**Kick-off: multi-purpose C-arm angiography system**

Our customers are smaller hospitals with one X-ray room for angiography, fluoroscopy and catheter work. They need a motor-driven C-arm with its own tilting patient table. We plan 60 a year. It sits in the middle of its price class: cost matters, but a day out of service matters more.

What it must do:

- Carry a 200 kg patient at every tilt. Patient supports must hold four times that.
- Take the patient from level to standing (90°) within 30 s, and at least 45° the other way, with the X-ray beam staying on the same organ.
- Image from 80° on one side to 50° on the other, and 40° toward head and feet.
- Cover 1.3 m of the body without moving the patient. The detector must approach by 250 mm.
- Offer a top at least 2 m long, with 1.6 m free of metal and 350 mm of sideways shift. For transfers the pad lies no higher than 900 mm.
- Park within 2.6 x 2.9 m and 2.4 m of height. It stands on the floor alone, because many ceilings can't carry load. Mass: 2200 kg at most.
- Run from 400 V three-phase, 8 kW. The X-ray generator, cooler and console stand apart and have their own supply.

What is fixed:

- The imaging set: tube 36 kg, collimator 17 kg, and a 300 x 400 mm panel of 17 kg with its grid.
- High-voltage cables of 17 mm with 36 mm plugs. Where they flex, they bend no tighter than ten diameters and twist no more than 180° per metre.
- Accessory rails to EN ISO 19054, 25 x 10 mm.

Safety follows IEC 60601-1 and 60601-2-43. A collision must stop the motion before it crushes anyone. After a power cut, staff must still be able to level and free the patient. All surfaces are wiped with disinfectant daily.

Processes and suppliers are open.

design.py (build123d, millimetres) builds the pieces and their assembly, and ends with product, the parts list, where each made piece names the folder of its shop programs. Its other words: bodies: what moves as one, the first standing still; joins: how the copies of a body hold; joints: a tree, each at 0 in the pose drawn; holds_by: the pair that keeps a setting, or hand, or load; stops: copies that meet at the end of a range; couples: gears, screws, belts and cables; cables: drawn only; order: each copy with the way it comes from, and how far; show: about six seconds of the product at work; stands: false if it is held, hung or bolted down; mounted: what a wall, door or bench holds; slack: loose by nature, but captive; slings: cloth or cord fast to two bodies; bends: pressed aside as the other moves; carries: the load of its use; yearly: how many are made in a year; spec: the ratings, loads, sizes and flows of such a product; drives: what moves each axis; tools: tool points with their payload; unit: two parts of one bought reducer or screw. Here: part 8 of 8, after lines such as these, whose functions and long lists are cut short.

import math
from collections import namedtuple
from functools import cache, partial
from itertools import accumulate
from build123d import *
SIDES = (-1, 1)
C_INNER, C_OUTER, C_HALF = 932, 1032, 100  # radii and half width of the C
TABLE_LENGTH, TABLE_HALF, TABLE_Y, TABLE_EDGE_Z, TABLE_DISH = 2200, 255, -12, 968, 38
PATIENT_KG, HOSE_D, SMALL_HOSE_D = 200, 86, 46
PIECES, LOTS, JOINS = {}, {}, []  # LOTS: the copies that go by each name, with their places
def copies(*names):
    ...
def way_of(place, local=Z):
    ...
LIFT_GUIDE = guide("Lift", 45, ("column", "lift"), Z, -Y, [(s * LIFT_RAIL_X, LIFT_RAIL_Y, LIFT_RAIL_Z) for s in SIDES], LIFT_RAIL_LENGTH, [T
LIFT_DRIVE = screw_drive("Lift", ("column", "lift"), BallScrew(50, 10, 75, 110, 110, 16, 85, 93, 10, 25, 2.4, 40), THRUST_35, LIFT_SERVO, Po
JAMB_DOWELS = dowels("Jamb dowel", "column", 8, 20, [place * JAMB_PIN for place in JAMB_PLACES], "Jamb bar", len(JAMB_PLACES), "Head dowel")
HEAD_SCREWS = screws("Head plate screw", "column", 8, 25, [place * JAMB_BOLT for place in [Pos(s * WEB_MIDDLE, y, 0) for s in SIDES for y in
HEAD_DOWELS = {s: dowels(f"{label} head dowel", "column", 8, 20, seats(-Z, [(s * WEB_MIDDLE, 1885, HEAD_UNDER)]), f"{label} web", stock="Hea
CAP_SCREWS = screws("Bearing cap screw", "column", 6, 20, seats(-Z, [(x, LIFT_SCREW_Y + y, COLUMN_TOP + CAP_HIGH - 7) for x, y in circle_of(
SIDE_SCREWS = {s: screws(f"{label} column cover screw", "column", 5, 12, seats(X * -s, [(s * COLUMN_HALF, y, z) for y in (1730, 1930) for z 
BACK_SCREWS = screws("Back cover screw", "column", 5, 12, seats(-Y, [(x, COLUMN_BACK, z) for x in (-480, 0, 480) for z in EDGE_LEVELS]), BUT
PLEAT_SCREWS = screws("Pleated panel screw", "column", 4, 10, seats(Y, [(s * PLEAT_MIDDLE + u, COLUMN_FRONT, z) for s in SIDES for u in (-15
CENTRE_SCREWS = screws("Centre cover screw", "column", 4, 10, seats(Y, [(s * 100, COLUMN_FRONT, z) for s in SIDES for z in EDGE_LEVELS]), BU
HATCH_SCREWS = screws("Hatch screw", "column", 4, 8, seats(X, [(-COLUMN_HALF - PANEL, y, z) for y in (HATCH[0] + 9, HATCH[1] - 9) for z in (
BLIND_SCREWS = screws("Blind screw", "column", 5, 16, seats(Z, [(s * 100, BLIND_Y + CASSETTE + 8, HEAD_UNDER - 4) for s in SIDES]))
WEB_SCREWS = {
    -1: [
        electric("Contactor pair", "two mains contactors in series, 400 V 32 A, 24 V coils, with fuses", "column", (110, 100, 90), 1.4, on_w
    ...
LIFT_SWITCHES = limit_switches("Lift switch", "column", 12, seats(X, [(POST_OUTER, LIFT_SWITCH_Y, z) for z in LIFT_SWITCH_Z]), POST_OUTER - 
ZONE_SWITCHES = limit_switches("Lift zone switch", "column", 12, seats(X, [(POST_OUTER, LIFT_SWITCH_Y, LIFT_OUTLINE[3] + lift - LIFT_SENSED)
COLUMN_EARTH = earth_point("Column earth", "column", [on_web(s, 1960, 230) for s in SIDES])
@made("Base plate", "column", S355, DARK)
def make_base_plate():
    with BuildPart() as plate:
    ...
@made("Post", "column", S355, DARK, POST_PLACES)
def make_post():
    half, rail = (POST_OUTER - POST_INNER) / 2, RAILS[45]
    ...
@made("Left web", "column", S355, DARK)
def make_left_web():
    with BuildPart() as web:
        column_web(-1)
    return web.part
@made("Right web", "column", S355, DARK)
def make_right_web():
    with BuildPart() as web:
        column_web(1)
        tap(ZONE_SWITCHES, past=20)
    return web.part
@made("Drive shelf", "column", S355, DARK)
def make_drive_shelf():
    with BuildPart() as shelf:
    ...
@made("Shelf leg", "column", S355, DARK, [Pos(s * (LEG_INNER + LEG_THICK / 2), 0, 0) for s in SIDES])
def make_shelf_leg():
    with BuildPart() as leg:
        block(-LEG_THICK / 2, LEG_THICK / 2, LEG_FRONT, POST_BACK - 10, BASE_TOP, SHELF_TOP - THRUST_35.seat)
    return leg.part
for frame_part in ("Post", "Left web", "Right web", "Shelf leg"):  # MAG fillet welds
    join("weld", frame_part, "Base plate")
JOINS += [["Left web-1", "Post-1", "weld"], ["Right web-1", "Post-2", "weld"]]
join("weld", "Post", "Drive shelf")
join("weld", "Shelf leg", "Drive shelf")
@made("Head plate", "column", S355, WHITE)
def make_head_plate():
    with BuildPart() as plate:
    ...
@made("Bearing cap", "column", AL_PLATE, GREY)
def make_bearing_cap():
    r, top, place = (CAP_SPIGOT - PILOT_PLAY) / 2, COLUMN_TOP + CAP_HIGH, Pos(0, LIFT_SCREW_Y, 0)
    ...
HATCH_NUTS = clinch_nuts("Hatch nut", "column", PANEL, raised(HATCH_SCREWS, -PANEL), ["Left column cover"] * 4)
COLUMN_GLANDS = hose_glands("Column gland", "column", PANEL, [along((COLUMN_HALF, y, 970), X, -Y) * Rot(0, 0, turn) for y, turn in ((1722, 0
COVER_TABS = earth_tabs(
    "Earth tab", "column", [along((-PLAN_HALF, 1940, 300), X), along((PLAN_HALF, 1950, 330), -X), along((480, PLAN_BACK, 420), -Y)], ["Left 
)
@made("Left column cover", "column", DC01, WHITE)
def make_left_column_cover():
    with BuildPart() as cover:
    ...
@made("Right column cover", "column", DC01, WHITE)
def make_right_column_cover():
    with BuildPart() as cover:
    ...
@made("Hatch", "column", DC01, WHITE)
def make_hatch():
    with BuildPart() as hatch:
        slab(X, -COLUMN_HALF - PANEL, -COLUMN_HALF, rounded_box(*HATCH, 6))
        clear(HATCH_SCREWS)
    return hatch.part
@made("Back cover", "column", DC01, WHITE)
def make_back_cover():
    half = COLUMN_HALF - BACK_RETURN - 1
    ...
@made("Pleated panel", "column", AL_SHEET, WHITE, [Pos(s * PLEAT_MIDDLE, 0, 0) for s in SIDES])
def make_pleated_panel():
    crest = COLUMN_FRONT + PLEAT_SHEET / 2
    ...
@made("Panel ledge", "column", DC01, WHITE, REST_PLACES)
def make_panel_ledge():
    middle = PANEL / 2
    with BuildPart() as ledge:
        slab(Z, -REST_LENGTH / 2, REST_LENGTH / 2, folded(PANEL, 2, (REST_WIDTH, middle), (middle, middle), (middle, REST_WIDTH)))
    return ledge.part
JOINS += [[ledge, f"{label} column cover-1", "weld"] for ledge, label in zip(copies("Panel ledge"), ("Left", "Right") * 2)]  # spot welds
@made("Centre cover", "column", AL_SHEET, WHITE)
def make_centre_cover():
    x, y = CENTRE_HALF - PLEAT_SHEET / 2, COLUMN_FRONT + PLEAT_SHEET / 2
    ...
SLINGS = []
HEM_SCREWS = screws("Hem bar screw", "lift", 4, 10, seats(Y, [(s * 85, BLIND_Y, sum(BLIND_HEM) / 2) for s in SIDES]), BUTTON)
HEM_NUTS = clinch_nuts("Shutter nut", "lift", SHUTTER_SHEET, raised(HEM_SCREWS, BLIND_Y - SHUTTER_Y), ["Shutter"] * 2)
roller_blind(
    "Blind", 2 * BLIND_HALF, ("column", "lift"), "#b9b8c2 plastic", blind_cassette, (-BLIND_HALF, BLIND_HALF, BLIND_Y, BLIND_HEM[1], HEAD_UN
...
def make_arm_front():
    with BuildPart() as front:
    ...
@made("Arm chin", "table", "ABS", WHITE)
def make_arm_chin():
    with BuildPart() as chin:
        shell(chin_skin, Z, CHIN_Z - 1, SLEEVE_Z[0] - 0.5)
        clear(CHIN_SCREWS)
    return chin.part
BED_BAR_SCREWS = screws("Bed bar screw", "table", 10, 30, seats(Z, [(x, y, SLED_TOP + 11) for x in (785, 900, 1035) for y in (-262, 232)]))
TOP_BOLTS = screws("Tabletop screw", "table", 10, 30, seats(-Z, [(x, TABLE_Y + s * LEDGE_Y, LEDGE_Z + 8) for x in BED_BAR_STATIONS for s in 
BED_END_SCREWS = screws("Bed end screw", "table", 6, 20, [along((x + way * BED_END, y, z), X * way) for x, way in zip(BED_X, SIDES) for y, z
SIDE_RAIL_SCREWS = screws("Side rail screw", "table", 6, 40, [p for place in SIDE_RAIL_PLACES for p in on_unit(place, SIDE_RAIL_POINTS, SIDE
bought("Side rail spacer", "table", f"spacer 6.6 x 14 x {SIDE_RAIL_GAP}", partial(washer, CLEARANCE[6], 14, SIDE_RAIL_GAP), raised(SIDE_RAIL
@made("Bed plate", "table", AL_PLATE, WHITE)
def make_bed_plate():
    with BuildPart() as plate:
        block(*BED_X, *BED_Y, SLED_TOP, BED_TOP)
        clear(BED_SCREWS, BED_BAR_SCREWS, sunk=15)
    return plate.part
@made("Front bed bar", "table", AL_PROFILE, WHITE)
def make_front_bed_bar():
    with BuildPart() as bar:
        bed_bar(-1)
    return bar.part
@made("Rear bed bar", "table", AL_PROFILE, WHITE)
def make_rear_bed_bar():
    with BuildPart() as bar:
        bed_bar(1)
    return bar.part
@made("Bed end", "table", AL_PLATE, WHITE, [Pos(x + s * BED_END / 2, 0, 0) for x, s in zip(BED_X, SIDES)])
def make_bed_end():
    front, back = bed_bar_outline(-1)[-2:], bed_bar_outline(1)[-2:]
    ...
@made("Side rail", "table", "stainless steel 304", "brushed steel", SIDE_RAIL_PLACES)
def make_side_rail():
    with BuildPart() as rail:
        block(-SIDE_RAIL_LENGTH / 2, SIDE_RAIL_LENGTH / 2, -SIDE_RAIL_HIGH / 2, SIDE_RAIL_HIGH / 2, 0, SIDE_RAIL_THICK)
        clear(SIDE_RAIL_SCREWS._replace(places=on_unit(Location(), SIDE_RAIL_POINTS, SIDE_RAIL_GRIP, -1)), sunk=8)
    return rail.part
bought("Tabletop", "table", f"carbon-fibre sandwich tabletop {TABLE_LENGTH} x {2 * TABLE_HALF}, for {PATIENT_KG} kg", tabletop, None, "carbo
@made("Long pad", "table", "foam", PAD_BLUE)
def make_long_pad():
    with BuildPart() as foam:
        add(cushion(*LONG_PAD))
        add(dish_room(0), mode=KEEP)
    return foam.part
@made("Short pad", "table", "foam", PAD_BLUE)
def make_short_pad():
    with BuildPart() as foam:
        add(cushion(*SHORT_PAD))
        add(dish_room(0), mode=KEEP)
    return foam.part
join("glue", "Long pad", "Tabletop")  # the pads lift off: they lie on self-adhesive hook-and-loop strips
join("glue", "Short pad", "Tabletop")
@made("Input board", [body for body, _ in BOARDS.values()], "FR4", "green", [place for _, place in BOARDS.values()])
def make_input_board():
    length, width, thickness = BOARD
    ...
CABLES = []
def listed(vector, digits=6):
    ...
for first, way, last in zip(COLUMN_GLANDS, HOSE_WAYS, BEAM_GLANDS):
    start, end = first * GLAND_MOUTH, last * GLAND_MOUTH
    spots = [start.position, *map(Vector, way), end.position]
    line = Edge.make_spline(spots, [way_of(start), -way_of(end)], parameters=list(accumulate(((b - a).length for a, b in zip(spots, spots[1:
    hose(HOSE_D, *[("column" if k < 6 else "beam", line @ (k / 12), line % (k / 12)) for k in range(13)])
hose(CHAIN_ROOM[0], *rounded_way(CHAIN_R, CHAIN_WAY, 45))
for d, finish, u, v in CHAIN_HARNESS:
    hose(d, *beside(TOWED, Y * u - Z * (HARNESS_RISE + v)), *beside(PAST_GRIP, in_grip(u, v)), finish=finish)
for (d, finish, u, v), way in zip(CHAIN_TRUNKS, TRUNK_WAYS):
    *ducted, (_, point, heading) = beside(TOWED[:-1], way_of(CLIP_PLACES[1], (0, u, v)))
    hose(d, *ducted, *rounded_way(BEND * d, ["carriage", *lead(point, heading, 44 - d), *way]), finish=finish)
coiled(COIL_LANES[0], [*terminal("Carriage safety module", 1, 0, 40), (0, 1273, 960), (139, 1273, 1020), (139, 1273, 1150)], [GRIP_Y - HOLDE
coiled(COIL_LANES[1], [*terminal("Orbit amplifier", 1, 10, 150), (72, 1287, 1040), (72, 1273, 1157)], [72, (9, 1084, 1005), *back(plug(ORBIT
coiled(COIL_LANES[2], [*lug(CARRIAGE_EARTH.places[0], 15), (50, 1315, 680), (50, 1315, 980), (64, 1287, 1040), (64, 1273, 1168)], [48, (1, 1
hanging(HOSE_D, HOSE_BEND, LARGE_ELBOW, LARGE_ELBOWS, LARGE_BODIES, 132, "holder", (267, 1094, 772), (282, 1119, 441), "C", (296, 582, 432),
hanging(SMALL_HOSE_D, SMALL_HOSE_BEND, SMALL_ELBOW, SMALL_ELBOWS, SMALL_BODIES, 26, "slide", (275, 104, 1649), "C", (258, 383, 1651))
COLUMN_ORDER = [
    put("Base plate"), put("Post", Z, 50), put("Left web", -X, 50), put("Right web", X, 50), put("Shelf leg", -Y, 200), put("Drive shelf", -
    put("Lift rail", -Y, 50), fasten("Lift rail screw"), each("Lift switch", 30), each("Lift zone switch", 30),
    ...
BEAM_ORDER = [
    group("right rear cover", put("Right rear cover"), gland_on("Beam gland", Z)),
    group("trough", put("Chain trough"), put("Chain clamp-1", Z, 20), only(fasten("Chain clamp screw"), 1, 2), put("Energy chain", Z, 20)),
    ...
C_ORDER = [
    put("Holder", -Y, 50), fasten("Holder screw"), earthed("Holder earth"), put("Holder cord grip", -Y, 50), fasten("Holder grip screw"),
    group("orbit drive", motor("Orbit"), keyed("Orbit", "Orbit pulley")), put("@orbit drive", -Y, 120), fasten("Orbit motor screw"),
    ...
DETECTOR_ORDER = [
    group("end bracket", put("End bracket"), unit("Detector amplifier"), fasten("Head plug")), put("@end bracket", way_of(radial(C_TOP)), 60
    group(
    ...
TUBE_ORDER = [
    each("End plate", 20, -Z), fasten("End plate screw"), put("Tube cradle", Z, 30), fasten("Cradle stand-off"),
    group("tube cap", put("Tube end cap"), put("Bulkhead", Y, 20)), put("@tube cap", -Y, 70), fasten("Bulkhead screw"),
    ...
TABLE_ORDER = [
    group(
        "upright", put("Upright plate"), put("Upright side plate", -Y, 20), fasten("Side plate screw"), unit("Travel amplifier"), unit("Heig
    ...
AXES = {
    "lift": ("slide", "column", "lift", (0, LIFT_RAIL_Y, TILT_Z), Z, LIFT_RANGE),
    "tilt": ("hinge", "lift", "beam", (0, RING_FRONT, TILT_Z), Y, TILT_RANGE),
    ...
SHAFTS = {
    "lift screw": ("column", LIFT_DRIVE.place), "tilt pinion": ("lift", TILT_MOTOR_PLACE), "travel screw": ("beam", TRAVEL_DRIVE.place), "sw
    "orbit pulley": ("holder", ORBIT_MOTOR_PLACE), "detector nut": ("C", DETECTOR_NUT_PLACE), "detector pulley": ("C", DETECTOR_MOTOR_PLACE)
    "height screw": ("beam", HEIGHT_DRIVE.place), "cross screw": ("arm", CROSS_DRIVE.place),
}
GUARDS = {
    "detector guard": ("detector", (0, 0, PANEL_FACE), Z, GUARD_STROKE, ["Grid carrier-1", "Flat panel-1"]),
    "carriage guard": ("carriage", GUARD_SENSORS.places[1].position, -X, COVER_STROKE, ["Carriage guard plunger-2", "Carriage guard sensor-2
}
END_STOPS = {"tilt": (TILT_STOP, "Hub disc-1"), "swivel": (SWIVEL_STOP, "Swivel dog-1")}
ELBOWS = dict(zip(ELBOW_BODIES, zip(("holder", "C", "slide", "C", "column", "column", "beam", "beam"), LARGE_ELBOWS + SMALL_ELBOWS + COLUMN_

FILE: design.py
ORBIT_RATIO = math.pi * 2 * (C_OUTER + BELT / 2) / (BELT_PITCH * PULLEY_TEETH)
GEARHEAD, MESH = 0.9, 0.9  # efficiencies


def screw_couple(drive, axis):
    sense = way_of(drive.place).dot(AXES[axis][4])
    return {"follows": f"{drive.name.lower()} screw", "drive": axis, "ratio": round(-sense * 360 / drive.spec.lead, 3), "between": [f"{drive.name} screw-1", f"{drive.name} nut-1"], "unit": True}


def geared(axis, name, motor_torque, gearhead, final, speed, efficiency=GEARHEAD * MESH, peak=2):
    """final: the last stage's ratio, or 2 pi over a screw's lead in metres; peak: how many times the rated torque the amplifier allows."""
    rated = motor_torque * gearhead * final * efficiency
    return {"joint": axis, "by": [f"{name} motor-1", f"{name} motor shaft-1"], "rated": round(rated, -1), "peak": round(peak * rated, -1), "speed": speed, "brake": True}


def per_lead(lead):
    return 2000 * math.pi / lead


NM_1500, NM_750, NM_200, NM_150 = 4.77, 2.39, 0.64, 0.48  # rated motor torques at 3000 rpm
BODIES = {body: [] for body in ["column", *(axis[2] for axis in AXES.values()), *SHAFTS, *GUARDS, *ELBOWS]}
for piece_name, piece in PIECES.items():
    for number, body_name in enumerate(piece.bodies, 1):
        BODIES[body_name].append(f"{piece_name}-{number}")

product = {
    "name": "Multi-purpose C-arm angiography system",
    "yearly": 60,
    "pieces": {name: piece.entry for name, piece in PIECES.items()},
    "bodies": BODIES,
    "joins": JOINS,
    "joints": [
        *({"name": name, "type": kind, "on": on, "moves": moves, "at": listed(at), "axis": listed(axis), "range": list(span)} for name, (kind, on, moves, at, axis, span) in AXES.items()),
        *({"name": name, "type": "hinge", "on": on, "moves": name, "at": listed(place.position), "axis": listed(way_of(place))} for name, (on, place) in SHAFTS.items()),
        *({"name": name, "type": "hinge", "on": on, "moves": name, "at": listed(place.position), "axis": listed(way_of(place)), "slack": True, "holds_by": "load"} for name, (on, place) in ELBOWS.items()),
        *({"name": name, "type": "slide", "on": on, "moves": name, "at": listed(at), "axis": listed(axis), "range": [0, stroke], "holds_by": "load"} for name, (on, at, axis, stroke, _) in GUARDS.items()),
    ],
    "stops": [
        *({"joint": name, "at": end, "between": pair} for name, (*_, stroke, pair) in GUARDS.items() for end in (0, stroke)),
        *({"joint": name, "at": AXES[name][5][k] + s * stop.steel_past, "between": [dog, f"{name.capitalize()} stop-{k + 1}"]} for name, (stop, dog) in END_STOPS.items() for k, s in enumerate(SIDES)),
    ],
    "couples": [
        screw_couple(LIFT_DRIVE, "lift"), screw_couple(TRAVEL_DRIVE, "travel"), screw_couple(HEIGHT_DRIVE, "table height"), screw_couple(CROSS_DRIVE, "table cross"),
        {"follows": "tilt pinion", "drive": "tilt", "ratio": TILT_TEETH / TILT_PINION_TEETH, "between": ["Tilt pinion-1", "Tilt outer ring-1"]},
        {"follows": "swivel pinion", "drive": "swivel", "ratio": SWIVEL_TEETH / SWIVEL_PINION_TEETH, "between": ["Swivel pinion-1", "Swivel wheel-1"]},
        {"follows": "orbit pulley", "drive": "orbit", "ratio": round(ORBIT_RATIO, 2), "between": ["Orbit pulley-1", "Orbit belt-1"], "unit": True},
        {"follows": "detector nut", "drive": "detector lift", "ratio": -360 / 5, "between": ["Driven nut-1", "Detector spindle-1"], "unit": True},
        {"follows": "detector pulley", "drive": "detector nut", "between": ["Motor pulley-1", "Nut pulley-1"], "belt": "Detector belt-1"},
    ],
    "drives": [
        geared("lift", "Lift", NM_1500, 10, per_lead(10), 40),
        geared("tilt", "Tilt", NM_1500, 500, TILT_TEETH / TILT_PINION_TEETH, 4, 0.66, 1),  # the neck's screws grip 10.7 kN m
        geared("travel", "Travel", NM_1500, 5, per_lead(20), 150),
        geared("swivel", "Swivel", NM_750, SWIVEL_GEARHEAD, SWIVEL_TEETH / SWIVEL_PINION_TEETH, 15, 0.73),
        geared("orbit", "Orbit", NM_750, 40, ORBIT_RATIO, 15),
        geared("detector lift", "Detector", NM_150, 2, per_lead(5), 60),
        {"joint": "detector turn", "by": ["Turn stator-1", "Turn rotor-1"], "rated": 3.9, "peak": 12, "speed": 20, "brake": False},
        geared("table height", "Height", NM_750, 10, per_lead(10), 30),
        geared("table cross", "Cross", NM_200, 3, per_lead(5), 50),
    ],
    "tools": [{"on": "Tabletop-1", "at": [0, TABLE_Y, TABLE_EDGE_Z], "payload_kg": PATIENT_KG}],
    "carries": [{"on": ["Tabletop-1"], "newtons": round(9.81 * PATIENT_KG)}],
    "bends": [[seal, "Saddle-1"] for seal in copies("Left slot seal", "Right slot seal")],
    "slings": SLINGS,
    # Supply rails, from the cabinets through the connector panel:
    #   400 V AC, 32 A: contactor pair, then the bus supply; and, fused ahead of the contactors, the control supply.
    #   560 V DC, 15 A, 45 A peak, from the bus supply, in the power trunk: the lift, tilt, travel, height, swivel and orbit amplifiers.
    #   48 V DC, 10 A, from the control supply, switched by the safety relay: the cross, detector and turn amplifiers.
    #   24 V DC, 20 A, from the control supply: controller and safety relay; and three branches of the fuse terminal:
    #   8 A for the brakes, 6 A for flat panel and collimator, 2 A for the input boards and safety modules.
    #   The rescue battery, 48 V 6 Ah, charged from the control supply: without mains it keeps up 24 V, 48 V and, at 600 W, the 560 V bus. Its contactors are in the stop loop.
    #   The imaging harness: two high-voltage cables (125 kV between them) and the anode's drive, each to its socket on the tube; the coolant's flow and return to the manifold, and on to tube and flat panel.
    #   Data, from the connector panel: Ethernet to the motion controller, for console, generator and collimator; the image fibre to the coupler on the fuse terminal, and on in the control trunk.
    #   Earth: column frame and its steel covers; in the power trunk to upright plate and carriage; by leads to the upright's covers, arm, sled, holder and C.
    #   The side rails are bonded to the sled by their screws. The other metal covers hide only closed units and sheathed cables.
    # The control trunk starts at the fuse terminal, and carries 48 V, the three 24 V branches, both stop channels, fieldbus and image fibre:
    #   lift and tilt amplifiers; upright safety module (cross, height and travel amplifiers); carriage safety module (swivel and orbit amplifiers);
    #   C terminal (collimator, detector and turn amplifiers, flat panel). No board passes it on.
    # Each motor's hybrid cable (phases, earth, brake, encoder) runs to the amplifier of its name, which also switches the brake; the turn encoder has a lead of its own.
    # Stop loop, two channels: the safety relay drops both contactors, the 48 V rail, every torque enable and every brake. It is opened by
    #   the stop buttons of console and room, through the connector panel;
    #   the stand's stop button and those at the two control sockets, through the upright safety module; and a fault of a drive or of a safety input.
    # Guards, edges and limit switches do not open the loop. Over the safe fieldbus they stop the axes under power, and bar only the ways that press further:
    #   the upright safety module reads the two arm edges, the two travel switches, the tilt sensor and the back-off button, whose LED it lights;
    #   the carriage safety module reads the four cover sensors (in series), the two swivel switches, the C's two edges, the collimator's guard and the panel's guard;
    #   the safety relay itself reads the two tilt switches and the two lift zone switches. An axis that runs on against a bar is a fault of its drive.
    # Tilt against lift, without encoders or motion controller: when the tilt sensor shows more than the zone switches allow, the safety relay bars more tilt and any lowering.
    # Back-off: while that button, or the one on console or hand control, is held, the axes retrace their last move at a tenth of their speed with the guard still pressed;
    #   the detector may always rise, the table sink, and an axis leave its limit switch. The stop buttons still act.
    # Without mains the same button runs one axis at a time from the battery: detector up, table level at 1 degree a second, table down. That takes 20 Wh of its 290.
    # The controller slows each axis near the patient, so that it stops within the give of an edge or guard.
    # Input boards: Column reads the lift switches, Detector the voltage of each keypad. Sockets left over are spare. There is no fan: tube and panel are liquid-cooled.
    "cables": CABLES,
    "order": [step for stage in (COLUMN_ORDER, BEAM_ORDER, C_ORDER, DETECTOR_ORDER, TUBE_ORDER, TABLE_ORDER) for steps in stage for step in steps],
    "show": [
        {"move": {"lift": 300, "table height": 40, "table cross": 20}, "seconds": 1},
        {"move": {"travel": -500, "orbit": 40, "detector lift": -150}, "seconds": 1.5},
        {"move": {"orbit": -40, "swivel": 20, "detector turn": 90}, "seconds": 1.5},
        {"move": {"orbit": 0, "swivel": 0, "detector turn": 0, "tilt": 25, "travel": 200}, "seconds": 1.5},
        {"move": {"tilt": 0, "travel": 0, "lift": 0, "detector lift": 0, "table height": 0, "table cross": 0}, "seconds": 1},
    ],
    "spec": {"grams": 1900000, "volts": 400, "watts": 8000},
    "stands": False,
    "mounted": ["Base plate-1"],
}
